We lease stone saws to quarries and granite yards. Crews change, machines run two shifts in water and abrasive slurry, and a saw may be moved after a few years. We need a bridge saw that cuts granite and marble blocks into slabs with one upright diamond disc, passing back and forth and stepping deeper each time.

It is test-run without a blade on its own two floor stands. On site it goes onto taller walls, where others supply side rails, bridge indexing, block trolley, blade, guards, cooling water and control cabinet. Wear in the slides must be taken up on site with hand tools. The head must stay up if power fails.

The maker is a machine builder that buys in its castings. None of its milling machines takes a piece 6 m long, and its lathes are short and swing about 500 mm.

| Need | Target or limit |
|---|---|
| Volume | 100 a year |
| Block length, depth of cut | at least 3,000 and 800 mm |
| Blades | 1,600 and 2,200 mm; bore 120 mm, eight M16 on a 220 mm circle, four M10 pins on 175 mm |
| Rim speed, both blades | 20 to 40 m/s |
| Torque at blade | 2,200 N m |
| Blade and outer flange | 250 kg |
| Travel speed in the cut | adjustable, up to at least 4 m/min |
| Depth step | 2 mm or finer |
| Slab thickness | even within 1 mm |
| Supply | 380 V, three-phase, 50 Hz; 78.7 kW connected |
| Clear width between stands | at least 4,800 mm |
| Length over stands | at most 8,000 mm |
| Height on stands, head up | at most 6,000 mm |
| Mass as delivered | at most 8,000 kg |

**Design reasoning**

**What the blade asks for**

A 2,200 mm blade has a radius of 1,100, so an 800 mm cut leaves 300 below the spindle axis for everything behind the blade. That limit shapes the whole drive.

The blade reaches full depth at a block's end when its axis stands over that end. Travel must therefore at least equal the block's length. I take 3,500 mm, which leaves 250 at each end of a 3,000 mm block.

For the lift, a 2,200 blade clears an 800 mm block with its axis 1,900 above the table. A 1,600 blade reaches the table with its axis at 800. That is 1,100 mm, and I give it 1,300.

**A head astride the beam**

A ram hung on one face of the beam would be simpler. Ram, motor and blade weigh about 29 kN by estimate, and at some 0.43 m from the beam's centre they would twist it with 12 kN m, wherever the carriage stands. Instead, two uprights straddle the beam, joined by a platform above and the spindle housing below. The 75 kW motor stands on the platform, away from the slurry.

The beam is 6,000 x 540 x 570 mm. The stands leave 5,320 mm clear between them. A hollow section, with side walls of 18 to 22 mm and ribs every 520 mm, keeps its mass down. It is grey iron, because the slideways can then be cut in the beam itself; a welded beam would need separate rails set true over 6 m. The foundry casts it with 8 mm of stock, relieves it and planes it, leaving 0.4 mm for the grinder.

**Sliding in slurry**

One V way and one flat way lie in oil troughs. The V alone guides, so the flat way need not match it sideways. Four iron slippers carry 2 mm liners of filled PTFE. The whole head is estimated at 37 kN, which gives about 0.5 N/mm² if they share it equally.

Spring rollers under the end hoods wind up a cloth over ways and rack, and rubber wipers close the saddle's ends. Bronze keepers below leave the carriage 0.05 mm to lift. Changing their shims takes up liner wear.

**Driving the travel**

A 60 mm screw carried only at its ends, 4.7 m apart, would sag about 10 mm under its own weight. A module 5 rack of 256 teeth, 4,021 mm long, rests on the beam throughout.

- Need: at a friction of 0.1, 0.1 x (18.5 x 1.41 + 18.5) = 4.5 kN. The cut adds 2,200 / 0.8 = 2.75 kN with the small blade. Total: 7.3 kN.
- Given: 10 N m x 35 x 56/24 x 0.8 / 0.05 m = 13 kN at the inverter's limit. The reducer is rated for 9 kN.
- Speed: 1,420 / 35 / 2.33 x 0.314 m = 5.5 m/min.

The rack pinion hangs below its two bearings. At the rated 9 kN the lower one carries about 36 kN by estimate, against a rating of 108.

Dogs in eleven places, 130 mm apart, shorten the stroke to suit the block. At each end a rubber buffer stops the carriage 60 mm beyond the full stroke.

**Lifting and stepping down**

Screws in both uprights would have to be geared together across the beam. Two hydraulic cylinders, 70 mm bore, need no such link, since the ram itself ties them. They give 2 x 3,848 mm² x 6 N/mm² = 46 kN at 60 bar, against 29. Each 50 mm rod, taken as pinned over 2,005 mm, buckles at about 158 kN and sees 31 at the relief pressure of 80 bar.

A counterbalance valve on each cylinder holds the head without power. A flow regulator lowers it at 3 mm/s, so a 1 mm step lasts a third of a second. A draw-wire encoder measures each step.

Ground steel ways on the uprights run in iron guides. Bronze gibs with set screws take up side wear, and thinner shims take up wear in the ways' thickness. All the guides' screws go in from outside: if those of the fixed guides faced the beam, a cheek would have to come off for every change of shims. Each M16 x 90 screw passes 58 mm of guide and 1 mm of shim, and holds in 31 mm of the cheek.

**Getting torque down to the spindle**

The spindle needs about 300 rpm from 1,480. With belts alone and a 200 mm motor pulley, the spindle pulley would be about 980 mm. That leaves 1,100 - 490 = 610 mm of cut, and no lathe here turns it.

So six V-belts go from 200 to 480 mm, and a gear pair of 21 and 43 teeth does the rest. A pulley of 530 would exceed the lathe's swing. The pulley sits 160 mm above the spindle, so the lowest part is the gear case, 150 below the axis. The cut can be 950 deep.

- Speed: 1,480 x 200/480 x 21/43 = 301 rpm, or 25 and 35 m/s at the two rims.
- Torque: 484 N m x 2.4 x 2.05 x 0.93 = 2,210 N m.
- Shaft: at a peak of 4,400 N m its 90 mm seats, taken as 81 mm behind the keyways, see 42 N/mm² in shear.

Two 32022 taper roller bearings carry the spindle. A ring ground at assembly sets 0.05 mm of end play. Two lip seals with grease between them close the wet end.

**How the pieces are made**

At 100 a year, patterns for sand castings are worthwhile and press tools are not. Beam, saddle, cheeks, uprights, platform, housing and gear case are cast, with flat faces to machine. The stands are sawn channel and tube, welded. Plates are cut by laser. Gears are hobbed and case-hardened. The spindle shaft, 1,203 mm long, exceeds the lathe, so it is tempered bar with milled steps and ground seats.

Motors, gearmotor, cylinders, pump, valves, bearings, seals, belts, liners and way covers are bought.

**Leads and hoses**

Supply and control leads enter through a rear arm, where a cleat takes their weight. Loops from two side arms feed the carriage. Three clips hold the standstill sensor's lead to the rear upright, clear of the belts. Hoses stay on the ram, because pump and tank ride on its shelf. That shelf is narrow so that the feed motor passes behind it at the bottom of the stroke.

**Building and servicing it**

Stands, beam and end boxes come first, then rack, stops, window panels and dog rail. The saddle is built on a bench and lowered on. Cheeks, cross ties and uprights follow, then the bench-built spindle, platform, cylinders, motor, belts and power unit. The way covers and their hoods go on last.

Aligned pieces are screwed tight, then reamed and dowelled together. Four studs jack the motor up to tension the belts; it can sink 55 mm for a change.

**Check against the brief**

- Block length: met, 3,500 mm of travel. With the 2,200 blade a 3,000 mm block needs more than 5,200 mm between the site's walls, and the full travel more than 5,700. Depth: met, 950 mm less running clearance with the 2,200 blade, against 800; the 1,600 blade reaches 650.
- Blade seat: met, pilot 120, eight M16 on 220, four M10 on 175. Rim speeds: met, 25 and 35 m/s within 20 to 40. Torque: 2,210 N m from the motor's rating against 2,200, but at an assumed efficiency of 0.93; if the measured losses are higher, the gear ratio must rise. Whether the six belts carry it without slip is to be worked out from their rating and tested. The 250 kg blade load: to be tested.
- Travel speed: met, 5.5 m/min against 4, adjusted by an inverter in the site's cabinet.
- Depth step and slab thickness: to be tested, once it is worked out how far play in the slides moves the blade's rim.
- Supply and connected load: met, 380 V motors of 75 + 2.2 + 1.5 = 78.7 kW.
- Clear width: met, 5,320 mm against 4,800. Length: met, 7,000 mm over the anchor lugs against 8,000. Height: met, 5,335 mm with the head up against 6,000.
- Mass: 6,600 kg rated. Adding up the pieces gives nearer 7,200, still within the limit; to be weighed, and the rated figure corrected before release.
- Wear take-up by hand tools: to be tested at the keepers, gibs and guides. The cheeks stay on, since all the guides' screws are reached from outside; whether the two fixed guides draw off their dowels with hand tools is to be tested.
- Holding without power: provided for; to be tested.
- Volume: the processes suit 100 a year; shop capacity to be tested.
- Moving the saw: not shown; lifting points and a transport lock for the head aren't in the model yet and must be added.

Some weak spots stay open. Lowering the full stroke takes over seven minutes; the buyer must say if that will do. On the stands the spindle travels from 268 to 1,568 mm above the floor. To lift the 2,200 blade over an 800 mm block and bring the 1,600 blade down to the table, the site's walls must be 332 to 532 mm higher than the stands, plus the height of the trolley's table, and a dog must stop the 2,200 blade above that table. The gear case has no cooler and must shed about 1 kW; its oil temperature is to be worked out, and a cooler added if the seals can't bear it. Dowelled pieces stay pairs, so a spare must be set and reamed on site.

The blade has no brake, and I do not accept that a guard can be opened while it runs on after a stop. A standstill sensor with two channels therefore sits in the gear case's wall, 1.5 mm from the spindle wheel's teeth. On the motor it would report rest with the blade still turning, once the belts had broken. The installation drawing, not made yet, must oblige the supplier of the site's guards to fit locks that stay shut, even without power, until the sensor reports the blade at rest; crews must wait that long, and the time is to be measured with the 2,200 blade. A cut lead or a loose sensor would look like rest too. The drawing must therefore oblige the cabinet's supplier to fit a standstill relay that stops the motor, and keeps the locks shut until it is reset, if either channel falls silent while the motor runs at speed. A lead cut during the run-down would still pass for rest, so the relay must also hold the locks for the measured time after each stop.

design.py (build123d, millimetres) builds the pieces and their assembly, and ends with product, the parts list, where each made piece names the folder of its shop programs. Its other words: bodies: what moves as one, the first standing still; joins: how the copies of a body hold; joints: a tree, each at 0 in the pose drawn; stops: copies that meet at the end of a range; couples: gears, screws, belts and cables; cables: drawn only; order: each copy with the way it comes from, and how far; show: about six seconds of the product at work; beside: lies by the product; in_place: wound, tied or threaded where it sits; carries: the load of its use; yearly: how many are made in a year; spec: the ratings, loads, sizes and flows of such a product; drives: what moves each axis; tools: tool points with their payload; tolerances: datums, sizes and fits that matter, by piece. Part 1 of 5:

FILE: design.py
"""Bridge saw for stone blocks, as it leaves the maker's floor: on its two stands, before blade, blade hood with its water pipes and hose, belt guard, cable festoon
side rails, index drive and trolley are fitted on site."""

import math
from collections import namedtuple
from functools import cache

from build123d import *


# ---------------------------------------------------------------- general
PLAY = 0.05  # on each sliding face
CUP_PRESS, CONE_PRESS = 0.03, 0.03  # bearing seats N7 and n6
HUB_PRESS, HUB_SHRINK = 0.04, 0.06  # H7/r6 and H7/s6: hubs go on warm and carry the peak torque by their grip alone
SHIM_T, CLAMP_GAP = 1, 2  # a shim is chosen at assembly; a shaft ends so far short of what its screws clamp
STOCK = 2  # on each cast face that is milled or turned
END_BOX_STOCK, BEAM_STOCK, PLANED_STOCK = 4, 8, 0.4  # the beam is cast with 8, and comes from the foundry stress-relieved and planed to 0.4 for the slideway grinder
DRAFT, POCKET_DRAFT = 1, 2
PITCH = {6: 1, 8: 1.25, 10: 1.5, 12: 1.75, 16: 2, 20: 2.5, 24: 3}  # ISO coarse threads
CLEARANCE = {5: 5.5, 6: 6.6, 8: 9, 10: 11, 12: 13.5, 16: 17.5, 20: 22, 24: 26}  # ISO 273 medium
COUNTERBORE = {8: 15, 10: 18, 12: 20, 16: 26, 20: 33}  # for ISO 4762 heads
KEYS = {28: (8, 7, 4), 35: (10, 8, 5), 45: (14, 9, 5.5), 65: (18, 11, 7), 70: (20, 12, 7.5), 90: (25, 14, 9)}  # DIN 6885 by shaft: width, height, depth in the shaft
PRESSURE_ANGLE, BACKLASH = 20, 0.2
RIGHT, LEFT, BACK, FRONT, UP, DOWN = (1, 0, 0), (-1, 0, 0), (0, 1, 0), (0, -1, 0), (0, 0, 1), (0, 0, -1)
SIDES = (-1, 1)

# ---------------------------------------------------------------- stands: x runs outward from the upright inner face
STAND_SPAN, STAND_H = 5320, 1840
STAND_TOP, STAND_FOOT = (530, 740), (780, 1120)
CHANNEL_W, CHANNEL_H, CHANNEL_T = 120, 55, 6
STAND_PLATE_T = 20
TIE_Z, TIE_TUBE = 965, (120, 50, 4)
LUG_L, LUG_W, LUG_T = 70, 60, 20
LEG_Z0, LEG_Z1 = CHANNEL_H, STAND_H - STAND_PLATE_T - CHANNEL_W
BADGE_W, BADGE_H, BADGE_T, BADGE_Z = 200, 400, 4, 1420
LEDGE_L, LEDGE_W, LEDGE_T = 480, 40, 4
SHOE_L, SHOE_W, SHOE_H, SHOE_X = 300, 100, 90, 3040
SHOE_BOLT_X, SHOE_BOLT_Y = (2920, 3080), 240

# ---------------------------------------------------------------- beam: origin in the middle of its underside
BEAM_L, BEAM_W, BEAM_H, BEAM_WALL = 6000, 540, 570, 22
BEAM_Z = STAND_H + SHOE_H
BEAM_END_WALL, BEAM_RIB, STRIP_W, STRIP_H = 50, 20, 60, 8
BAYS, BAY = 11, 520
WINDOW_L, WINDOW_H, WINDOW_Z = 330, 230, 287
REAR_BAND_L, REAR_BAND_H, REAR_BAND_T = 5760, 300, 4
OPENING_W, OPENING_H, OPENING_Z = 290, 245, 270
V_Y, V_W, V_SLOT = -185, 110, 20  # V way in its oil trough
FLAT_Y, FLAT_W, FLAT_Z = 195, 90, 550  # flat way in its oil trough
GUTTER_Y, GUTTER_Z, RACK_SEAT_Z = (-100, 130), 490, 500
BEAM_DRAIN_D, TROUGH_PLUG_X = 20, 2800
PANEL_L, PANEL_H, PANEL_T, PANEL_SCREWS = 516, 266, 2, (470, 220)
RAIL_L, RAIL_H, RAIL_T, RAIL_Z = 5980, 60, 8, 112
END_BOX_L, END_BOX_W, END_BOX_H, END_BOX_WALL = 390, 530, 490, 20
END_FLANGE_T, END_NECK_L, END_NECK_W, END_RIB_Z = 25, 100, 410, (128, 368)
END_BOLT_Y, END_BOLT_Z = 235, (78, 195, 300, 428)
END_FOOT_L, END_FOOT_W, END_FOOT_H = 60, 640, 28
END_BOX_PLATE, END_BOX_PLATE_AT = (220, 145, 1.5), (240, 335)
END_BOX_SIDE_HOLES, END_BOX_FACE_HOLES = (260, (160, 425)), (340, 300)
HOOD_X, HOOD_L, HOOD_T, HOOD_BEND, HOOD_LIP = 2910, 380, 3, 3, 35
HOOD_BAR_L, HOOD_BAR_W, HOOD_BAR_H, HOOD_BAR_LAP, HOOD_SCREW_X, HOOD_TOP_SCREW_X = 310, 20, 100, 30, (20, 65), (40, 200)
ROLLER_X, ROLLER_D = 270, 90  # under each hood a spring roller winds up the cloth that covers ways and rack
CLOTH_W, CLOTH_T, CLOTH_GAP = 530, 0.8, 2
STOP_L, STOP_W, STOP_H, STOP_Y, STOP_SCREWS = 100, 90, 50, 75, (36, 56)  # in the rack's gutter
BUFFER_D, BUFFER_L, BUFFER_Z, BUFFER_STUD = 63, 50, 33, 32  # 25 kN, twice what the feed can push
FEED_DOG_L, FEED_DOG_T = 80, 10
DOG_PLACES, DOG_PITCH = 11, 130  # each dog is moved in to suit the block
RAIL_SCREWS = (12, 530)  # count and pitch; their heads lie between the dogs' places

# ---------------------------------------------------------------- axes
HEAD_X, FEED_STROKE, OVERRUN = -545, 3500, 60  # the head stops within 20 of a switch, so it meets a buffer only after a fault
LIFT_STROKE, LIFT_UP = 1300, 300  # with a blade on, the lower part of the stroke needs the site's walls, which are higher than the stands

# ---------------------------------------------------------------- carriage: x runs from the ram's middle
SADDLE_X, SADDLE_W, SADDLE_H, SADDLE_Z = (-645, 545), 580, 90, 2530
SKIRT_W, SKIRT_H = 46, 22
SADDLE_TOP, SADDLE_RIM, SADDLE_SEAT_W = 25, 60, 472
SADDLE_POCKETS = ((-595, -430), (-380, -180), (-155, 50), (75, 280), (330, 495))
SLIPPER_L, SLIPPER_SCREWS, V_SLIPPER_W, V_SLIPPER_H, FLAT_SLIPPER_W = 265, 215, 100, 70, 80
SLIPPER_X = (SADDLE_X[0] + SLIPPER_L / 2, SADDLE_X[1] - SLIPPER_L / 2)
SLIPPER_DOWEL_Y, V_LINER_W, LINER_T, LINER_GROOVES = 30, 50, 2, 4
OIL_FILM, KEEPER_GAP = 0.02, 0.03  # together, all that the carriage can lift
FLAT_SLIPPER_H = SADDLE_Z - BEAM_Z - FLAT_Z - LINER_T - OIL_FILM
V_WAY_APEX = SADDLE_Z - (BEAM_Z + BEAM_H - V_W / 2)  # below the saddle
V_APEX = V_WAY_APEX - math.sqrt(2) * (LINER_T + OIL_FILM)
STOP_LUG_L, STOP_LUG_W, STOP_LUG_H, STOP_LUG_SCREWS = 50, 80, 95, 44
WIPER_T, WIPER_PLATE_T, WIPER_PRESS, WIPER_LIP = 5, 3, 0.3, 2.5  # the rubber presses on the way, and stands proud of its steel plate
WIPER_GRIP = 0.9 * WIPER_T
SADDLE_WIPER_TOP, SADDLE_WIPER_SCREWS, WAY_WIPER_SCREWS = 35, (5, 125, 20), ((300, 58), (325, 10))
CHEEK_W, CHEEK_H, CHEEK_T, CHEEK_Z = 700, 805, 53, 1825
EAR_W, EAR_H = 840, 145
CHEEK_RELIEF, CHEEK_RECESS, CHEEK_RECESS_W = 15, 20, 340
CHEEK_SCREW_X, CHEEK_DOWEL_X = (-130, -45, 45, 130), 225
CROSS_TIE, CROSS_TIE_X, CROSS_TIE_SCREWS = 90, 375, (22, 68)
KEEPER_L, KEEPER_W, KEEPER_SCREWS = 80, 50, 50
KEEPER_T = BEAM_Z - CHEEK_Z - CROSS_TIE - SHIM_T - KEEPER_GAP
LAND_Y = SADDLE_W / 2 + CHEEK_T
GUIDE_X, GUIDE_W, GUIDE_T, GUIDE_SCREW_X, GUIDE_PITCH, NIPPLE_SPAN = 240, 110, 75, 305, 128, 680
GUIDE_SHIM_W, GIB_NIPPLE_SPAN = 60, 720
GIB_T, GIB_W, GIB_ROOM, GIB_DIMPLE = 10, 40, 0.5, 3
ROD_LUG_W, ROD_LUG_H, ROD_LUG_T, ROD_LUG_Z, ROD_LUG_SCREWS = 160, 70, 90, 50, (-60, -25, 25, 60)
BRACKET_W, BRACKET_T, BRACKET_SCREWS, BRACKET_REACH, BRACKET_EDGE = 50, 5, 30, 85, 20
FEED_SWITCH_X, SWITCH_NOSE, SWITCH_GAP = 390, 51, 4
LIFT_DOG_L, LIFT_DOG_W, LIFT_DOG_Y, LIFT_DOG_Z, LIFT_DOG_LEAD = 80, 30, 60, (1800, 3360), 10  # on the rear upright's flank; they trip so far before the cylinders' ends
LIFT_DOG_PLACES, LIFT_DOG_PITCH = 23, 50  # the upper dog is moved down to stop the blade above the trolley
ENCODER, ENCODER_AT, WIRE_EYE_H = (80, 80, 95), (222, 60), 26  # draw-wire encoder on the saddle, hooked under the platform

# ---------------------------------------------------------------- feed drive, inside
FEED_MOTOR_X, FEED_Y, FEED_RPM, FEED_REDUCER = -525, 65, 1420, 35
FEED_MODULE, FEED_TEETH, FEED_FACE = 3, (24, 56), (42, 36)
FEED_SHAFT_X = FEED_MOTOR_X + FEED_MODULE * sum(FEED_TEETH) / 2
RACK_MODULE, RACK_PINION_TEETH, RACK_PINION_FACE = 5, 20, 58
RACK_TEETH, RACK_W, RACK_H = 256, 60, 50
RACK_PITCH = math.pi * RACK_MODULE
RACK_L = RACK_TEETH * RACK_PITCH
RACK_X = HEAD_X + FEED_SHAFT_X - 89.5 * RACK_PITCH
RACK_Y = FEED_Y - RACK_MODULE * RACK_PINION_TEETH / 2  # pitch line
RACK_SCREWS, RACK_DOWELS, RACK_SCREW_Y = (14, 300), (4, 1200), -31  # count and pitch
FEED_BEARING = (50, 90, 28)  # BS2-2210: the overhung pinion puts 36 kN on the lower one, which bears 108
FEED_SHOULDER, FEED_SEAT_D, FEED_MOTOR_SHAFT_D, FEED_HUB_D, FEED_HUB_L, FEED_KEY_L = 15, 45, 35, 72, 40, 70
FEED_PINION_HUB_D, FEED_PINION_L, FEED_MOTOR_KEY_L = 58, 72, 63
FEED_SHAFT_Z = BEAM_Z + RACK_SEAT_Z + 2
FEED_CAP_D, FEED_CAP_BORE, FEED_CAP_T, FEED_CAP_SCREWS = 124, 80, 8, 106
PEDESTAL_H, PEDESTAL_R, PEDESTAL_WALL, PEDESTAL_TOP = 140, 116, 14, 25
PEDESTAL_FOOT, PEDESTAL_FOOT_T, PEDESTAL_FOOT_W = 132, 20, 40
FEED_SPIGOT, FEED_BOLTS = 130, 160
SHAFT_WASHER_D, PULLEY_WASHER_D, WASHER_T = 62, 90, 8

# ---------------------------------------------------------------- ram
RAM_Z, UPRIGHT_L, UPRIGHT_W, UPRIGHT_T = 1388, 2442, 465, 80
UPRIGHT_WEB, UPRIGHT_SIDE, UPRIGHT_END = 25, 48, 52
RAM_WINDOW_W, RAM_WINDOW_H, RAM_WINDOW_Z = 176, 216, 325
UPRIGHT_RIB_X, UPRIGHT_RIB_T, UPRIGHT_RIB_H, CROSS_RIBS = 127, 14, 45, (4, 480)
GUARD_HOLE_X, GUARD_HOLE_Z = 150, (1800, 3360)
WAY_L, WAY_W, WAY_T, WAY_EDGE = 2420, 100, 45, 275
WAY_SCREW_X, WAY_SCREWS, WAY_SCREW_PITCH, WAY_DOWELS = 208, 8, 320, (3, 960)
UPRIGHT_Y = LAND_Y + PLAY + WAY_T
RAM_Y = UPRIGHT_Y + UPRIGHT_T
RAM_BOLT_X, RAM_BOLT_Y = (-185, -135, 135, 185), 434
HOUSING_DOWEL_AT, PLATFORM_DOWEL_X, RAM_DOWEL_IN = (160, 410), 92, 25
PLATFORM_X, PLATFORM_H, PLATFORM_TOP, PLATFORM_RIB = (-235, 655), 100, 25, 22
PLATFORM_Z = RAM_Z + UPRIGHT_L
DECK_Z = PLATFORM_Z + PLATFORM_H
SHELF_X, SHELF_Y, GUSSET_Y = -755, -90, (-435, -120)
SEAT_W, PLATFORM_ROWS, PLATFORM_COLUMNS = 52, 5, ((-210, -11), (11, 210), (235, 422), (444, 630))
CYLINDER_Y, BARREL_D, CYLINDER_BORE, ROD_D = 392, 83, 70, 50
BARREL_UP, BARREL_DOWN, PISTON_H, GLAND_H, BARREL_HOLE = 1105, 395, 70, 80, 104
JACKET_D, JACKET_WALL, JACKET_UP = 95, 3, 85
CYLINDER_FLANGE, CYLINDER_SCREWS = (170, 120, 25), (124, 80)
ARM_D, SUPPLY_ARM_D, ARM_WALL, ARM_FOOT_T = 50, 70, 3, 10
ARM_L, SUPPLY_ARM_L, ARM_BEND, ARM_TAIL = 500, 620, 2.5, 1.5  # straight lengths; the elbow's radius and its tail, in diameters
ARM_Y, ARM_LEFT_X, ARM_RIGHT_X, ARM_REAR = 535, -410, 435, (-270, 490)
SUPPLY_D, CONTROL_D, SUPPLY_X, CONTROL_X = 38, 17, -9, 20  # the two leads side by side in the rear arm
CLEAT, CLEAT_Y, CLEAT_SCREWS = (110, 30, 72), 440, 86
LEAD_CLIP_T, LEAD_CLIP_OFF, LEAD_CLIP_X, LEAD_CLIP_Z = 12, 15, 112, (1700, 2450, 3200)  # they hold the standstill sensor's lead to the rear upright, clear of the belts
CORNER_FOOT_SCREWS, ARM_FOOT_SCREWS = ((-175, 280), (-175, 360)), ((470, 400), (550, 400))
RAM_BOX, RAM_BOX_AT = (200, 300, 120), (-55, -40)
CARRIAGE_BOX, CARRIAGE_BOX_AT = (140, 100, 70), (-50, 120)
DECK_EARTH, SADDLE_EARTH, STAND_EARTH_X, EARTH_BOSS = (140, -350), (-320, 195), 240, (20, 25)  # the first two on milled pads, which stay unpainted

# ---------------------------------------------------------------- spindle: stations are measured along y from the beam's middle
SPINDLE_Z, PAD_H, PAD_T, PAD_W, PAD_GUSSET_T = 1268, 120, 34, 460, 12
FLANGE_Y, FLANGE_D, FLANGE_T, FLANGE_HUB_D = -630, 270, 40, 140
BLADE_PILOT, BLADE_BOLTS, BLADE_PINS = 120, 220, 175  # blade seat: pilot 120, eight M16 on a circle of 220, and four M10 for driving pins on 175
HOUSING_Y, HOUSING_D, HOUSING_BOSS_D = (-515, 472), 208, 230
HOUSING_BOSS_L, COLLAR_D, COLLAR_W = (185, 140), 238, 20
SPINDLE_BEARING, INPUT_BEARING = (110, 170, 38, 38, 29), (75, 130, 41, 41, 31)  # 32022, 33215: bore, outside, width, cone, cup
HOUSING_BORE, CAP_BORE, CAGE_ROOM_D, CAGE_ROOM_L = 154, 164, 116, 7  # room for their cages: Da 152 and Db 163 at the least, and Da 111 to 121 for Ca 7
SHAFT_D, HUB_SEAT_D, SETTING_RING_D, SETTING_RING_T = 120, 90, 132, 4.5
CAP_RING, CASE_RING, RING_CORD, RING_CHAMFER, RING_GROOVE = 169, 218, 3, 4.2, (4, 2.3)  # O-rings, squeezed by a fifth
CUP_Y = (-475, 451)  # backs of the spindle's cups
SPINDLE_CUP_SEAT, INPUT_CUP_SEAT, CASE_REGISTER = SPINDLE_BEARING[1] - CUP_PRESS, INPUT_BEARING[1] - CUP_PRESS, SPINDLE_BEARING[1] + 0.1
SPINDLE_JOURNAL, INPUT_JOURNAL = SPINDLE_BEARING[0] + CONE_PRESS, INPUT_BEARING[0] + CONE_PRESS
CAP_L, CAP_SPIGOT, CAP_SCREWS, SPINDLE_SEAL, INPUT_SEAL = 45, 6, 200, (140, 170, 15), (85, 110, 12)
END_PLATE_T, END_PLATE_SUNK, END_PLATE_SCREWS, WHEEL_RECESS = 20, 10, 54, 22
GEAR_MODULE, GEAR_TEETH, PINION_Y, WHEEL_Y = 5, (21, 43), (531, 612), (534, 609)
GEAR_CENTRES = GEAR_MODULE * sum(GEAR_TEETH) / 2
CASE_R, CASE_SUMP, CASE_CORNERS, CASE_L = 136, 150, (25, 80), 145  # a box: half its width, its depth below the spindle, and the radii of its lower and upper corners
CASE_WALL, CASE_FLOOR, CASE_BOSS_D, CASE_BOSS_L = 17, 22, 154, 49
OIL_LEVEL, OIL_WAY_D, OIL_CATCH_W, OIL_CATCH_H = -45, 16, 100, 38
SENSOR_GAP, SENSOR_TAIL = 1.5, 45  # the standstill sensor, from the wheel's teeth and outside the case
CASE_SCREWS, COVER_SCREW_EDGE, COVER_T, COVER_BOSS_D, COVER_L = 200, 9, 20, 164, 78
COVER_Y, COVER_SEAT_EDGE = HOUSING_Y[1] + CASE_L, 0.5
INPUT_CUP_Y, INPUT_SHOULDER_D, INPUT_SEAT_D, INPUT_KEY_L = (488, 672), 88, 70, 125
SHAFT_Y = (FLANGE_Y + END_PLATE_SUNK + CLAMP_GAP, WHEEL_Y[1] - WHEEL_RECESS - CLAMP_GAP)
SPINDLE_KEY_L = 80
PULLEY_Y, PULLEY_W, BELTS, BELT_PITCH = 672, 162, 6, 25.5
GROOVE_W, GROOVE_UP, GROOVE_DOWN, GROOVE_ANGLES, BELT_H = 19, 4.8, 19, (34, 38), 14  # C groove to ISO 4183; the wider angle is for pulleys over 315
MOTOR_PULLEY_D, MOTOR_PULLEY_HUB = 200, 142
DRIVEN_PULLEY_D = 480  # 530 is over the lathe's swing
PULLEY_CORE_D = 58
PULLEY_RIM_D, PULLEY_HUB_D, PULLEY_HUB_SUNK, PULLEY_WEB, PULLEY_HOLE_D, PULLEY_HOLES = 410, 130, 26, (44, 66), 64, 270
MOTOR_X, MOTOR_Z, MOTOR_D, MOTOR_L, MOTOR_RPM = 380, 4324, 470, 750, 1480  # at this height a new CX270 belt is taut
MOTOR_H, MOTOR_FEET, MOTOR_FOOT_C, MOTOR_FOOT_T, MOTOR_SHAFT = 250, (406, 349), 168, 30, (65, 140)  # IEC frame 250M
MOTOR_PLATE_X, MOTOR_PLATE_Y, MOTOR_PLATE_T = (95, 665), (30, 560), 25
STUD_X, STUD_Y, STUD_L, STUD_IN = (MOTOR_X - 250, MOTOR_X + 250), (70, 385), 330, 40  # they stand beside the motor, which sinks 55 for changing belts and rises 120 as they stretch

# ---------------------------------------------------------------- hydraulic power unit: origin on the shelf, under the tank's middle
TANK_AT, TANK_L, TANK_W, TANK_H, TANK_T, TANK_BEND = (-477, -278), 560, 370, 376, 4, 6
TANK_FOOT, TANK_FOOT_L, TANK_FOOT_X, TANK_FOOT_SCREWS = 50, 340, 190, 200
TANK_FLOOR_T, TANK_RIM_T, TANK_RIM_W, GASKET_T, LID_T = 6, 10, 30, 2, 12
TANK_RIM_Z = TANK_FOOT + TANK_FLOOR_T + TANK_H
LID_Z = TANK_RIM_Z + TANK_RIM_T + 0.8 * GASKET_T  # the gasket is squeezed by a fifth
PUMP_AT, PUMP_HOLE, PUMP_SCREWS, BELL_H = (70, 10), 130, 220, 110
PUMP_MOTOR_D, PUMP_MOTOR_L, PUMP_FLANGE, PUMP_BOLTS, PUMP_SPIGOT, PUMP_SHAFT = 196, 312, 250, 215, 180, (28, 60)  # IEC 100L B5
MANIFOLD_AT, MANIFOLD, MANIFOLD_SCREWS, MANIFOLD_PORTS = (-180, -85), (120, 110, 100), 96, 44
VALVE_Y, VALVE_BODY, VALVE_SCREWS = 32, (66, 46, 42), (40.5, 31)  # ISO 4401 size 03
FILLER_AT = (-190, 90)
GLASS_X, GLASS_Z, GLASS_STUDS = 205, 290, 127  # on the tank's wall
DRAIN_AT, DRAIN_BOSS = (-240, 22), (35, 15)  # on the tank's back


# ================================================================ features that many pieces share
Drilled = namedtuple("Drilled", "kind at along d depth through sunk pitch")
BASE = (Align.CENTER, Align.CENTER, Align.MIN)


def plain(points, along, d, depth, through=True):
    return [Drilled("plain", p, along, d, depth, through, 0, 0) for p in points]


def passing(points, along, thread, depth, sunk=0):
    """Clearance holes for screws; sunk: the depth of their counterbores."""
    return [Drilled("plain", p, along, CLEARANCE[thread], depth, True, sunk, thread) for p in points]


def tapped(points, along, thread, depth, through=False, pitch=0):
    return [Drilled("tapped", p, along, thread, depth, through, 0, pitch or PITCH[thread]) for p in points]


def reamed(points, along, d, depth, through=False):
    return [Drilled("reamed", p, along, d, depth, through, 0, 0) for p in points]


def drill_size(hole):
    """Diameter and depth of the drill that goes first."""
    if hole.kind == "tapped":
        return round(hole.d - hole.pitch + 0.01, 1), hole.depth + (1 if hole.through else 2 * hole.pitch)
    if hole.kind == "reamed":
        return hole.d - 0.25, hole.depth + hole.through
    return hole.d, hole.depth + hole.through


@cache
def hole_shape(hole):
    core, deep = drill_size(hole)
    top, r = (hole.depth + 3 * hole.through), hole.d / 2
    mouth = [(0, -1), (COUNTERBORE[hole.pitch] / 2, -1), (COUNTERBORE[hole.pitch] / 2, hole.sunk), (r, hole.sunk)] if hole.sunk else [(0, -1), (r, -1)]
    drilled = [(core / 2, z) for z in sorted({top, deep})] if core != hole.d else []
    end = [(0, top)] if hole.through else [*drilled, (0, deep + 0.3 * core)]
    return Solid.revolve(Face(Wire.make_polygon([(x, 0, z) for x, z in (*mouth, (r, top), *end)])), 360, Axis.Z)


def drill(*lists):
    """Cuts these holes in the part that is being built."""
    add([hole_shape(h._replace(at=None, along=None)).moved(Plane(h.at, z_dir=h.along).location) for holes in lists for h in holes], mode=Mode.SUBTRACT)


def block(xs, ys, zs, mode=Mode.ADD):
    (x0, x1), (y0, y1), (z0, z1) = sorted(xs), sorted(ys), sorted(zs)
    with Locations((x0, y0, z0)):
        Box(x1 - x0, y1 - y0, z1 - z0, align=Align.MIN, mode=mode)


def rod(d, z0, z1, at=(0, 0), mode=Mode.ADD):
    with Locations((*at, min(z0, z1))):
        Cylinder(d / 2, abs(z1 - z0), align=BASE, mode=mode)


def about(size, middle=0):
    return middle - size / 2, middle + size / 2


def circle_of(d, count, z, start=0, at=(0, 0)):
    return [(at[0] + d / 2 * math.cos(a), at[1] + d / 2 * math.sin(a), z) for a in (math.radians(start + 360 * k / count) for k in range(count))]


def grid_of(width, length, z, at=(0, 0)):
    return [(x, y, z) for x in about(width, at[0]) for y in about(length, at[1])]


def row_of(count, pitch, middle=0):
    return [middle + (k - (count - 1) / 2) * pitch for k in range(count)]


def pocket(xs, ys, depth, radius=15):
    """The sand of a cast pocket that opens at z = 0: drafted, with round corners and a round floor."""
    with BuildPart() as sand:
        with BuildSketch():
            with Locations((sum(xs) / 2, sum(ys) / 2)):
                RectangleRounded(xs[1] - xs[0], ys[1] - ys[0], radius)
        extrude(amount=depth, taper=POCKET_DRAFT)
        fillet(sand.edges().group_by(Axis.Z)[-1], 6)
    return sand.part


def turned(profile):
    """A round piece from its half section, (radius, z)."""
    with BuildPart() as piece:
        with BuildSketch(Plane.XZ):
            Polygon(*profile, align=None)
        revolve(axis=Axis.Z)
    return piece.part


def stepped(outside, inside=(), edge=1):
    """Half section from steps (diameter, z0, z1) that rise in z; the outer corner of every step has a lead-in."""
    def contour(steps, way):
        points = []
        for k, (d, z0, z1) in enumerate(steps):
            r, free = d / 2, [not 0 <= n < len(steps) or way * (d - steps[n][0]) > 2 * edge for n in (k - 1, k + 1)]
            points += [(r - way * edge, z0), (r, z0 + edge)] if free[0] else [(r, z0)]
            points += [(r, z1 - edge), (r - way * edge, z1)] if free[1] else [(r, z1)]
        return points
    return contour(outside, 1) + (contour(inside, -1)[::-1] or [(0, outside[-1][2]), (0, outside[0][1])])


@cache
def tooth_gaps(module, teeth, z0, z1):
    """What the hob takes out: involute flanks and trochoid roots; one gap is centred on +x."""
    r, angle, tip = module * teeth / 2, math.radians(PRESSURE_ANGLE), 0.2 * module
    sunk, half = 1.25 * module - tip, math.pi * module / 4 + BACKLASH / 2
    corner = half - sunk * math.tan(angle) - tip / math.cos(angle)

    def rolled(radial, across, roll):
        return Vector(radial, across).rotate(Axis.Z, -math.degrees(roll / r))
    root = [rolled(r - sunk - tip * math.sin(a), sunk / math.tan(a) + tip * math.cos(a), sunk / math.tan(a) - corner) for a in (*map(math.radians, (90, 65, 45, 32, 25)), angle)]
    depths = [sunk + tip * math.sin(angle) - k * 0.44 * module for k in range(1, 6)]
    flank = [root[-1], *(rolled(r - h, h / math.tan(angle), h / math.tan(angle) - half + h * math.tan(angle)) for h in depths)]
    with BuildPart() as gaps:
        with BuildSketch(Plane.XY.offset(z0), mode=Mode.PRIVATE) as gap:
            with BuildLine():
                Spline(*root)
                Spline(*flank)
                Polyline(flank[-1], (r + 2 * module, flank[-1].Y), (r + 2 * module, 0))
                Line(root[0], (root[0].X, 0))
                mirror(about=Plane.XZ)
            make_face()
        with BuildSketch(Plane.XY.offset(z0)):
            with PolarLocations(0, teeth):
                add(gap.sketch_local)
        extrude(amount=z1 - z0)
    return gaps.part


def keyway_top(bore):
    return round(bore / 2 + KEYS[bore][1] - KEYS[bore][2] + 0.3, 1)


def cut_hub_keyway(bore, z0, z1):
    block((0, keyway_top(bore)), about(KEYS[bore][0]), (z0 - 1, z1 + 1), Mode.SUBTRACT)


@cache
def make_key(shaft, length):
    """DIN 6885 A, as it lies on the +x side of a shaft along z."""
    width, height, depth = KEYS[shaft]
    with BuildPart() as key:
        with BuildSketch(Plane.YZ.offset(shaft / 2 - depth)):
            SlotOverall(length, width, rotation=90)
        extrude(amount=height)
    return key.part


def plate(width, length, thickness, holes, corner=0, at=(0, 0)):
    with BuildPart() as piece:
        with BuildSketch():
            with Locations(at):
                RectangleRounded(width, length, corner) if corner else Rectangle(width, length)
        extrude(amount=thickness)
        drill(holes)
    return piece.part


def bar(xs, ys, zs, *holes):
    with BuildPart() as piece:
        block(xs, ys, zs)
        if holes:
            drill(*holes)
    return piece.part


# ================================================================ stand
Member = namedtuple("Member", "place length start end tube")
LEAN_Y = (STAND_FOOT[1] - STAND_TOP[1]) / 2 / (LEG_Z1 - LEG_Z0)
LEAN_X = (STAND_FOOT[0] - STAND_TOP[0]) / (LEG_Z1 - LEG_Z0)
FRONT_IN, OUTER_IN = Vector(0, 1, -LEAN_Y).normalized(), Vector(-1, 0, -LEAN_X).normalized()


def member(a, b, inward, start=UP, end=UP, tube=False):
    """A sawn length from a to b whose section stands toward inward; start and end are the normals of its two cuts."""
    a, b = Vector(a), Vector(b)
    frame = Plane(a, x_dir=Vector(inward).cross(b - a), z_dir=b - a)
    cuts = [[round(math.degrees(math.atan(-Vector(n).dot(way) / Vector(n).dot(frame.z_dir))), 2) for way in (frame.x_dir, frame.y_dir)] for n in (start, end)]
    return Member(frame.location, math.floor((b - a).length * 100) / 100, *cuts, tube)


def on_front(share, z):
    """A point on the middle line of a leg in the front face: share is 0 at the inner leg and 1 at the outer."""
    width = STAND_FOOT[0] - (z - LEG_Z0) * LEAN_X
    return Vector(CHANNEL_W / 2 + share * (width - CHANNEL_W - 1), (z - LEG_Z0) * LEAN_Y - STAND_FOOT[1] / 2, z)


def on_outer(z):
    return Vector(STAND_FOOT[0] - (z - LEG_Z0) * LEAN_X, 0, z)


def leg(share, side=-1):
    a, b = on_front(share, LEG_Z0), on_front(share, LEG_Z1)
    return member(*((p.X, -side * p.Y, p.Z) for p in (a, b, FRONT_IN)))


def front_tie(left, right):
    flanks = [FRONT_IN.cross(on_front(s, LEG_Z1) - on_front(s, LEG_Z0)).normalized() for s in (left, right)]
    ends = [on_front(s, TIE_Z) + FRONT_IN * TIE_TUBE[1] / 2 + Vector(way * CHANNEL_W / 2 / abs(n.X), 0, 0) for s, way, n in zip((left, right), (1, -1), flanks)]
    return member(*ends, FRONT_IN, *flanks, tube=True)


def side_tie(face, inward, side=-1):
    middle = face + Vector(inward) * TIE_TUBE[1] / 2
    y = on_front(0, middle.Z).Y + CHANNEL_H / FRONT_IN.Y
    return member((middle.X, -side * y, middle.Z), (middle.X, side * CHANNEL_W / 2, middle.Z), inward, (0, -side * FRONT_IN.Y, FRONT_IN.Z), BACK, tube=True)


def frame_rails(size, inset, z, inward):
    """The short and the long rail of a mitred frame."""
    (x, y), corner = size, (inset, inset - size[1] / 2, z)
    return (member(corner, (x - inset, inset - y / 2, z), inward or BACK, (1, -1, 0), (1, 1, 0)),
            member(corner, (inset, y / 2 - inset, z), inward or RIGHT, (1, -1, 0), (1, 1, 0)))


BASE_RAILS = frame_rails(STAND_FOOT, CHANNEL_W / 2, CHANNEL_H, DOWN)
TOP_RAILS = frame_rails(STAND_TOP, 0, LEG_Z1 + CHANNEL_W / 2, None)
MEMBERS = {
    "Short base rail": BASE_RAILS[0], "Long base rail": BASE_RAILS[1], "Short top rail": TOP_RAILS[0], "Long top rail": TOP_RAILS[1],
    "Inner leg": leg(0), "Left middle leg": leg(0.5), "Right middle leg": leg(0.5, 1), "Left outer leg": leg(1), "Right outer leg": leg(1, 1),
    "Inner post": member((0, 0, LEG_Z0), (0, 0, LEG_Z1), RIGHT), "Outer post": member(on_outer(LEG_Z0), on_outer(LEG_Z1), OUTER_IN),
    "Inner front tie": front_tie(0, 0.5), "Outer front tie": front_tie(0.5, 1),
    "Inner side tie": side_tie(Vector(0, 0, TIE_Z), RIGHT), "Left side tie": side_tie(on_outer(TIE_Z), OUTER_IN), "Right side tie": side_tie(on_outer(TIE_Z), OUTER_IN, 1),
}


def sawn(name):
    length, start, end, tube = MEMBERS[name][1:]
    with BuildPart() as piece:
        with BuildSketch(Plane.XY.offset(-CHANNEL_W)):
            if tube:
                RectangleRounded(*TIE_TUBE[:2], 2 * TIE_TUBE[2])
                RectangleRounded(*(size - 2 * TIE_TUBE[2] for size in TIE_TUBE[:2]), TIE_TUBE[2], mode=Mode.SUBTRACT)
            else:
                Rectangle(CHANNEL_W, CHANNEL_H, align=(Align.CENTER, Align.MIN))
                with Locations((0, CHANNEL_T)):
                    Rectangle(CHANNEL_W - 2 * CHANNEL_T, CHANNEL_H, align=(Align.CENTER, Align.MIN), mode=Mode.SUBTRACT)
        extrude(amount=length + 2 * CHANNEL_W)
        for z, cut, keep in ((0, start, Keep.TOP), (length, end, Keep.BOTTOM)):
            split(bisect_by=Plane((0, 0, z), z_dir=(*(-math.tan(math.radians(a)) for a in cut), 1)), keep=keep)
    return piece.part


def make_short_base_rail():
    return sawn("Short base rail")


def make_long_base_rail():
    return sawn("Long base rail")


def make_short_top_rail():
    return sawn("Short top rail")


def make_long_top_rail():
    return sawn("Long top rail")


def make_inner_leg():
    return sawn("Inner leg")


def make_left_middle_leg():
    return sawn("Left middle leg")


def make_right_middle_leg():
    return sawn("Right middle leg")


def make_left_outer_leg():
    return sawn("Left outer leg")


def make_right_outer_leg():
    return sawn("Right outer leg")


def make_inner_post():
    return sawn("Inner post")


def make_outer_post():
    return sawn("Outer post")


def make_inner_front_tie():
    return sawn("Inner front tie")


def make_outer_front_tie():
    return sawn("Outer front tie")


def make_inner_side_tie():
    return sawn("Inner side tie")


def make_left_side_tie():
    return sawn("Left side tie")


def make_right_side_tie():
    return sawn("Right side tie")


STAND_PLATE_HOLES = passing([(x - STAND_SPAN / 2, s * SHOE_BOLT_Y, 0) for x in SHOE_BOLT_X for s in SIDES], UP, 20, STAND_PLATE_T)
SHOE_HOLES = passing([(x - SHOE_X, 0, SHOE_H) for x in SHOE_BOLT_X], DOWN, 20, SHOE_H)


def make_stand_plate():
    return plate(*STAND_TOP, STAND_PLATE_T, STAND_PLATE_HOLES, 4, (STAND_TOP[0] / 2, 0))


def make_anchor_lug():
    return plate(LUG_L, LUG_W, LUG_T, passing([(0, 0, 0)], UP, 20, LUG_T))


EARTH_BOSS_THREAD = tapped([(0, 0, EARTH_BOSS[1])], DOWN, 8, 17)


def weld_boss(size, thread):
    with BuildPart() as piece:
        rod(size[0], 0, size[1])
        drill(thread)
    return piece.part


def make_earth_boss():
    return weld_boss(EARTH_BOSS, EARTH_BOSS_THREAD)


def make_stand_badge():
    return bar(about(BADGE_W), about(BADGE_H), (0, BADGE_T))


def make_stand_ledge():
    with BuildPart() as ledge:
        with BuildSketch(Plane.YZ):
            Polygon((0, 0), (LEDGE_W, 0), (LEDGE_W, LEDGE_T), (LEDGE_T, LEDGE_T), (LEDGE_T, LEDGE_W), (0, LEDGE_W), align=None)
        extrude(amount=LEDGE_L / 2, both=True)
    return ledge.part


def make_shoe():
    return bar(about(SHOE_L), about(SHOE_W), (0, SHOE_H), SHOE_HOLES)


# ================================================================ beam
BAY_X = row_of(BAYS, BAY)
FEED_END = FEED_STROKE / 2 + OVERRUN
STOP_X = (SADDLE_X[0] - FEED_END - BUFFER_L, SADDLE_X[1] + FEED_END + BUFFER_L)
STOP_PADS = [(sorted((x - s * 5, x + s * (STOP_L + 5))), (RACK_Y + RACK_MODULE, STOP_Y + STOP_W / 2 + 2)) for s, x in zip(SIDES, STOP_X)]
FEED_DOG_X = [s * (FEED_STROKE / 2 + FEED_SWITCH_X + FEED_DOG_L / 2) for s in SIDES]
RAIL_SCREW_X = row_of(*RAIL_SCREWS)
PANEL_HOLES = passing(grid_of(*PANEL_SCREWS, PANEL_T), DOWN, 6, PANEL_T)
RAIL_HOLES = plain([(x, 0, RAIL_T) for x in RAIL_SCREW_X], DOWN, 10, RAIL_T)  # ISO 273 coarse for M8, since the row is long
FEED_DOG_HOLES = passing([(0, s * RAIL_H / 3, FEED_DOG_T) for s in SIDES], DOWN, 6, FEED_DOG_T)
RAIL_DOG_HOLES = tapped([(x - s * k * DOG_PITCH, h.at[1], RAIL_T) for s, x in zip(SIDES, FEED_DOG_X) for k in range(DOG_PLACES) for h in FEED_DOG_HOLES], DOWN, 6, RAIL_T, True)
RACK_HOLES = passing([(x, RACK_SCREW_Y, RACK_H) for x in row_of(*RACK_SCREWS, RACK_L / 2)], DOWN, 12, RACK_H)
RACK_DOWEL_HOLES = reamed([(x, RACK_SCREW_Y, RACK_H) for x in row_of(*RACK_DOWELS, RACK_L / 2)], DOWN, 10, RACK_H, True)
STOP_HOLES = passing(grid_of(*STOP_SCREWS, STOP_H, (STOP_L * 0.65, 0)), DOWN, 12, STOP_H)
STOP_BUFFER_HOLE = tapped([(0, 0, BUFFER_Z)], RIGHT, 12, BUFFER_STUD + 4)
ROLLER_Z = CLOTH_GAP + CLOTH_T + ROLLER_D / 2
HOOD_BAR_Y = (BEAM_W + HOOD_BAR_W) / 2
HOOD_TOP_THREADS = tapped([(x, 0, HOOD_BAR_H) for x in HOOD_TOP_SCREW_X], DOWN, 6, 12)
HOOD_BAR_HOLES = (passing([(x, HOOD_BAR_W / 2, -HOOD_BAR_LAP / 2) for x in HOOD_SCREW_X], FRONT, 10, HOOD_BAR_W) + passing([(ROLLER_X, HOOD_BAR_W / 2, ROLLER_Z)], FRONT, 8, HOOD_BAR_W)
                  + HOOD_TOP_THREADS)
HOOD_HOLES = passing([(x, s * HOOD_BAR_Y, HOOD_T) for x in HOOD_TOP_SCREW_X for s in SIDES], DOWN, 6, HOOD_T)
HOOD_THREADS = [h for t in SIDES for h in tapped([(s * (HOOD_X + x), t * BEAM_W / 2, BEAM_H - HOOD_BAR_LAP / 2) for s in SIDES for x in HOOD_SCREW_X], (0, -t, 0), 10, 18)]
ROLLER_THREADS = [h for s in SIDES for h in tapped([(0, s * BEAM_W / 2, 0)], (0, -s, 0), 8, 20)]
# The troughs' old oil leaves by two plugs; water that gets under the cloth runs from the gutter into the bays, and out through their floors.
TROUGH_PLUG_HOLES = (tapped([(TROUGH_PLUG_X, V_Y, BEAM_H - V_W / 2)], DOWN, 16, BEAM_WALL, True, 1.5) + tapped([(TROUGH_PLUG_X, FLAT_Y, FLAT_Z)], DOWN, 16, 34, True, 1.5))
BEAM_DRAINS = (plain([(x + BAY / 4, y, GUTTER_Z) for x in BAY_X for y in (GUTTER_Y[0] + 30, STOP_Y)], DOWN, BEAM_DRAIN_D, BEAM_WALL + 2)
               + plain([(x, 0, STRIP_H) for x in BAY_X], UP, BEAM_DRAIN_D, BEAM_WALL))
END_BOLTS = [(s * END_BOLT_Y, z) for s in SIDES for z in END_BOLT_Z]
END_BOX_HOLES = passing([(0, *p) for p in END_BOLTS], RIGHT, 20, END_FLANGE_T)
END_BOX_FOOT_HOLES = (tapped([(SHOE_BOLT_X[1] - BEAM_L / 2, s * SHOE_BOLT_Y, 0) for s in SIDES], UP, 20, 2 * END_BOX_WALL, True)
                      + passing([(END_BOX_L - END_FOOT_L / 2, s * (END_FOOT_W + END_BOX_W) / 4, 0) for s in SIDES], UP, 20, END_FOOT_H))
PLATE_HOLES = passing(grid_of(*(size - 20 for size in END_BOX_PLATE[:2]), END_BOX_PLATE[2]), DOWN, 6, END_BOX_PLATE[2])
END_BOX_THREADS = (tapped([(END_BOX_PLATE_AT[0] + h.at[0], -END_BOX_W / 2, END_BOX_PLATE_AT[1] + h.at[1]) for h in PLATE_HOLES], BACK, 6, 13)
                   + tapped([(END_BOX_SIDE_HOLES[0], END_BOX_W / 2, z) for z in END_BOX_SIDE_HOLES[1]], FRONT, 12, END_BOX_WALL, True))  # the last two take the index drive's guard
END_FACE_HOLES = plain([(END_BOX_L, y, OPENING_Z + z) for y, z, _ in grid_of(*END_BOX_FACE_HOLES, 0)], LEFT, 9, END_BOX_WALL)
END_BOX_DRAINS = plain([(x, 0, STRIP_H) for x in (END_NECK_L, END_BOX_L - END_NECK_L)], UP, BEAM_DRAIN_D, END_BOX_WALL)
END_FLANGE_HOLES = plain([(0, *h.at[1:]) for h in END_FACE_HOLES], RIGHT, BEAM_DRAIN_D, END_FLANGE_T)  # a key reaches through them to the screws that hold the casting on the mill
BEAM_HOLES = [
    *tapped([(x + h.at[0], -BEAM_W / 2, WINDOW_Z + h.at[1]) for x in BAY_X for h in PANEL_HOLES], BACK, 6, 12),
    *tapped([(x, -BEAM_W / 2, RAIL_Z) for x in RAIL_SCREW_X], BACK, 8, 14),
    *tapped([(RACK_X + h.at[0], RACK_Y + RACK_SCREW_Y, RACK_SEAT_Z) for h in RACK_HOLES], DOWN, 12, 23),
    *reamed([(RACK_X + h.at[0], RACK_Y + RACK_SCREW_Y, RACK_SEAT_Z) for h in RACK_DOWEL_HOLES], DOWN, 10, 21),
    *tapped([(x + s * h.at[0], STOP_Y + h.at[1], RACK_SEAT_Z) for s, x in zip(SIDES, STOP_X) for h in STOP_HOLES], DOWN, 12, 23),
    *HOOD_THREADS, *TROUGH_PLUG_HOLES, *BEAM_DRAINS,
    *tapped([(s * SHOE_BOLT_X[0], t * SHOE_BOLT_Y, 0) for s in SIDES for t in SIDES], UP, 20, 34),
    *(h for s in SIDES for h in tapped([(s * BEAM_L / 2, *p) for p in END_BOLTS], (-s, 0, 0), 20, 34)),
]


def beam_section(stock):
    """The outline (y, z), with stock on the ways, the rack's seat and the two strips underneath."""
    y, v, slot, rack = BEAM_W / 2, V_W / 2 - stock * math.sqrt(2), V_SLOT / 2, RACK_Y + RACK_MODULE
    return [(-y, -stock), (STRIP_W - y, -stock), (STRIP_W - y, STRIP_H), (y - STRIP_W, STRIP_H), (y - STRIP_W, -stock), (y, -stock), (y, BEAM_H),
            (FLAT_Y + FLAT_W / 2, BEAM_H), (FLAT_Y + FLAT_W / 2, FLAT_Z + stock), (FLAT_Y - FLAT_W / 2, FLAT_Z + stock), (FLAT_Y - FLAT_W / 2, BEAM_H),
            (GUTTER_Y[1], BEAM_H), (GUTTER_Y[1], GUTTER_Z), (rack, GUTTER_Z), (rack, RACK_SEAT_Z + stock), (rack - RACK_W, RACK_SEAT_Z + stock), (rack - RACK_W, GUTTER_Z), (GUTTER_Y[0], GUTTER_Z), (GUTTER_Y[0], BEAM_H),
            (V_Y + v, BEAM_H), (V_Y + slot, BEAM_H - v + slot), (V_Y + slot, BEAM_H - V_W / 2), (V_Y - slot, BEAM_H - V_W / 2), (V_Y - slot, BEAM_H - v + slot), (V_Y - v, BEAM_H), (-y, BEAM_H)]


def beam_body(stock=0):
    y, floor, under_v, under_gutter = BEAM_W / 2 - BEAM_WALL, STRIP_H + BEAM_WALL, BEAM_H - V_W / 2 - BEAM_WALL, GUTTER_Z - BEAM_WALL - 2
    room = [(-y, floor), (y, floor), (y, FLAT_Z - 34), (GUTTER_Y[1] + BEAM_WALL, FLAT_Z - 34), (GUTTER_Y[1] + BEAM_WALL, under_gutter), (GUTTER_Y[0] - BEAM_WALL, under_gutter),
            (GUTTER_Y[0] - BEAM_WALL, under_v + 30), (V_Y + 30, under_v), (V_Y - 30, under_v), (-y, under_v + 30)]
    inner_end = BEAM_L / 2 - BEAM_END_WALL
    with BuildPart() as beam:
        with BuildSketch(Plane.YZ):
            Polygon(*beam_section(stock), align=None)
        extrude(amount=BEAM_L / 2 + stock, both=True)
        for pad in STOP_PADS:
            block(*pad, (GUTTER_Z, RACK_SEAT_Z + stock))
        with BuildSketch(Plane.XZ.offset(-BEAM_W / 2)):
            with Locations((0, WINDOW_Z)):
                RectangleRounded(REAR_BAND_L, REAR_BAND_H, 20)
        extrude(amount=REAR_BAND_T, mode=Mode.SUBTRACT)
        for x in BAY_X:  # the bays between the ribs
            start, end = (-inner_end if x == BAY_X[0] else x - (BAY - BEAM_RIB) / 2), (inner_end if x == BAY_X[-1] else x + (BAY - BEAM_RIB) / 2)
            with BuildSketch(Plane.YZ.offset(start)) as bay:
                Polygon(*room, align=None)
                fillet(bay.vertices(), 8)
            extrude(amount=end - start, mode=Mode.SUBTRACT)
        for s in SIDES:  # bosses for the shoe bolts
            for t in SIDES:
                block((s * (SHOE_BOLT_X[0] - 30), s * (inner_end + 1)), (t * (SHOE_BOLT_Y - 25), t * (y + 1)), (floor - 1, 50))
        with BuildSketch(Plane.YZ):
            with Locations((0, OPENING_Z)):
                RectangleRounded(OPENING_W, OPENING_H, 20)
        extrude(amount=BEAM_L, both=True, mode=Mode.SUBTRACT)
        with BuildSketch(Plane.XZ):
            with Locations(*[(x, WINDOW_Z) for x in BAY_X]):
                RectangleRounded(WINDOW_L, WINDOW_H, 30)
        extrude(amount=BEAM_W, both=True, mode=Mode.SUBTRACT)
    return beam.part


def make_beam():
    with BuildPart() as beam:
        add(beam_body())
        drill(BEAM_HOLES)
    return beam.part

def end_box_body(stock=0):
    wall, neck = END_BOX_WALL, (END_FLANGE_T, END_FLANGE_T + END_NECK_L)
    with BuildPart() as box:
        block((0, END_BOX_L), about(END_BOX_W), (STRIP_H, END_BOX_H))
        block((-stock, END_FLANGE_T), about(BEAM_W), (STRIP_H, BEAM_H - 2))  # the flange closes the oil troughs
        block((END_BOX_L - END_FOOT_L, END_BOX_L), about(END_FOOT_W), (STRIP_H, END_FOOT_H))
        for s in SIDES:
            inner = s * (BEAM_W / 2 - STRIP_W)
            block((-stock, END_BOX_L), (inner, s * END_BOX_W / 2), (-stock, STRIP_H))
            block((END_BOX_L - END_FOOT_L, END_BOX_L), (inner, s * END_FOOT_W / 2), (-stock, STRIP_H))
            levels = (2 * wall, *(z for rib in END_RIB_Z for z in about(16, rib)), END_BOX_H - wall)
            for z0, z1 in zip(levels[::2], levels[1::2]):  # pockets for the bolts, between two ribs
                with BuildSketch(Plane.XZ.offset(-s * END_NECK_W / 2)):
                    with Locations((sum(neck) / 2, (z0 + z1) / 2)):
                        RectangleRounded(END_NECK_L, z1 - z0, 6)
                extrude(amount=-s * BEAM_W, mode=Mode.SUBTRACT)
        for x0, x1, width in ((neck[0], neck[1] + wall, END_NECK_W), (neck[1] + wall, END_BOX_L - wall, END_BOX_W)):
            with BuildSketch(Plane.YZ.offset(x0)):
                with Locations((0, (STRIP_H + END_BOX_H) / 2)):
                    RectangleRounded(width - 2 * wall, END_BOX_H - STRIP_H - 2 * wall, 12)
            extrude(amount=x1 - x0, mode=Mode.SUBTRACT)
        with BuildSketch(Plane.YZ):
            with Locations((0, OPENING_Z)):
                RectangleRounded(OPENING_W, OPENING_H, 6)
        extrude(amount=2 * END_BOX_L, both=True, mode=Mode.SUBTRACT)
    return box.part


def make_end_box():
    with BuildPart() as box:
        add(end_box_body())
        drill(END_BOX_HOLES, END_BOX_FOOT_HOLES, END_BOX_THREADS, END_BOX_DRAINS, END_FACE_HOLES, END_FLANGE_HOLES)
    return box.part


def make_rating_plate():
    return plate(*END_BOX_PLATE, PLATE_HOLES, 4)


def make_cover_panel():
    return plate(PANEL_L, PANEL_H, PANEL_T, PANEL_HOLES, 3)


def make_dog_rail():
    return bar(about(RAIL_L), about(RAIL_H), (0, RAIL_T), RAIL_HOLES, RAIL_DOG_HOLES)


def make_feed_dog():
    return plate(FEED_DOG_L, RAIL_H, FEED_DOG_T, FEED_DOG_HOLES, 4)


def make_hood_bar():
    return bar((0, HOOD_BAR_L), about(HOOD_BAR_W), (-HOOD_BAR_LAP, HOOD_BAR_H), HOOD_BAR_HOLES)


HOOD_TOP = (HOOD_L - HOOD_BEND - HOOD_T, BEAM_W + 2 * HOOD_BAR_W)  # its flat part
HOOD_CHEEK_X = (HOOD_BAR_L + 2, HOOD_TOP[0] - 4)
HOOD_FLAPS = [((HOOD_TOP[0], 0), RIGHT, HOOD_TOP[1], HOOD_LIP),  # middle of the root, way, width, depth
              *(((sum(HOOD_CHEEK_X) / 2, s * HOOD_TOP[1] / 2), (0, s, 0), HOOD_CHEEK_X[1] - HOOD_CHEEK_X[0], HOOD_BAR_H) for s in SIDES)]


def make_hood_plate():
    """A roof with a lip at its end and a cheek beyond each bar."""
    with BuildPart() as hood:
        block((0, HOOD_TOP[0]), about(HOOD_TOP[1]), (0, HOOD_T))
        for root, way, width, depth in HOOD_FLAPS:
            with BuildSketch(Plane((*root, -HOOD_BEND), x_dir=way, z_dir=Vector(way).cross(Vector(UP)))):
                Circle(HOOD_BEND + HOOD_T)
                Circle(HOOD_BEND, mode=Mode.SUBTRACT)
                Rectangle(depth, depth, align=Align.MIN, mode=Mode.INTERSECT)
                with Locations((HOOD_BEND, 0)):
                    Rectangle(HOOD_T, depth - HOOD_BEND - HOOD_T, align=(Align.MIN, Align.MAX))
            extrude(amount=width / 2, both=True)
        drill(HOOD_HOLES)
    return hood.part


def make_stop_block():
    return bar((0, STOP_L), about(STOP_W), (0, STOP_H), STOP_HOLES, STOP_BUFFER_HOLE)


def make_rack():
    """The pitch line lies on y = 0; each end is the middle of a gap."""
    slope, half = math.tan(math.radians(PRESSURE_ANGLE)), RACK_PITCH / 4 + BACKLASH / 2
    with BuildPart() as rack:
        block((0, RACK_L), (RACK_MODULE - RACK_W, RACK_MODULE), (0, RACK_H))
        with BuildSketch():
            with Locations(*[(k * RACK_PITCH, 0) for k in range(RACK_TEETH + 1)]):
                Polygon(*[(s * (half + y * slope), y) for s, y in ((-1, -1.25 * RACK_MODULE), (1, -1.25 * RACK_MODULE), (1, RACK_MODULE + 1), (-1, RACK_MODULE + 1))], align=None)
        extrude(amount=RACK_H, mode=Mode.SUBTRACT)
        drill(RACK_HOLES, RACK_DOWEL_HOLES)
    return rack.part


# ================================================================ carriage
FEED_AT = (FEED_SHAFT_X, FEED_Y)
FEED_CENTRES = FEED_SHAFT_X - FEED_MOTOR_X
SADDLE_PAD = ((SADDLE_X[0] + 2, FEED_SHAFT_X + PEDESTAL_R + 5), about(2 * PEDESTAL_FOOT + PEDESTAL_FOOT_W + 10, FEED_Y))
PEDESTAL_FOOT_X = (-15, FEED_CENTRES - 40)
PEDESTAL_FEET, PEDESTAL_PINS = ([(x, s * PEDESTAL_FOOT) for x in xs for s in SIDES] for xs in (PEDESTAL_FOOT_X, [sum(PEDESTAL_FOOT_X) / 2]))
SLIPPER_HOLES = passing([(x + s * SLIPPER_SCREWS / 2, y, SADDLE_H) for y in (V_Y, FLAT_Y) for x in SLIPPER_X for s in SIDES], DOWN, 16, SADDLE_H)
OIL_HOLES = tapped([(x, y, SADDLE_H) for x in (-220, 180) for y in (V_Y, FLAT_Y)], DOWN, 16, SADDLE_TOP, True, 1.5)  # one fills the troughs through these; plugs keep the slurry out
SLIPPER_DOWEL_HOLES = reamed([(x, SLIPPER_DOWEL_Y, 0) for x in about(SLIPPER_SCREWS)], DOWN, 12, 21)  # they hold the V slippers in line
STOP_LUG_X = (SADDLE_X[0] + STOP_LUG_L / 2, SADDLE_X[1] - STOP_LUG_L / 2)
STOP_LUG_HOLES = passing([(0, y, -STOP_LUG_H) for y in about(STOP_LUG_SCREWS)], UP, 16, STOP_LUG_H, 17)
SADDLE_WIPER_POINTS = [(y, SADDLE_WIPER_SCREWS[2]) for y in row_of(*SADDLE_WIPER_SCREWS[:2])]
SADDLE_WIPER_THREADS = [h for s, x in zip(SIDES, SADDLE_X) for h in tapped([(x, *p) for p in SADDLE_WIPER_POINTS], (-s, 0, 0), 8, 16)]


def box_screws(size, at=(0, 0), z=0):
    return [(at[0] + s * (size[0] / 2 + 12), at[1], z) for s in SIDES]
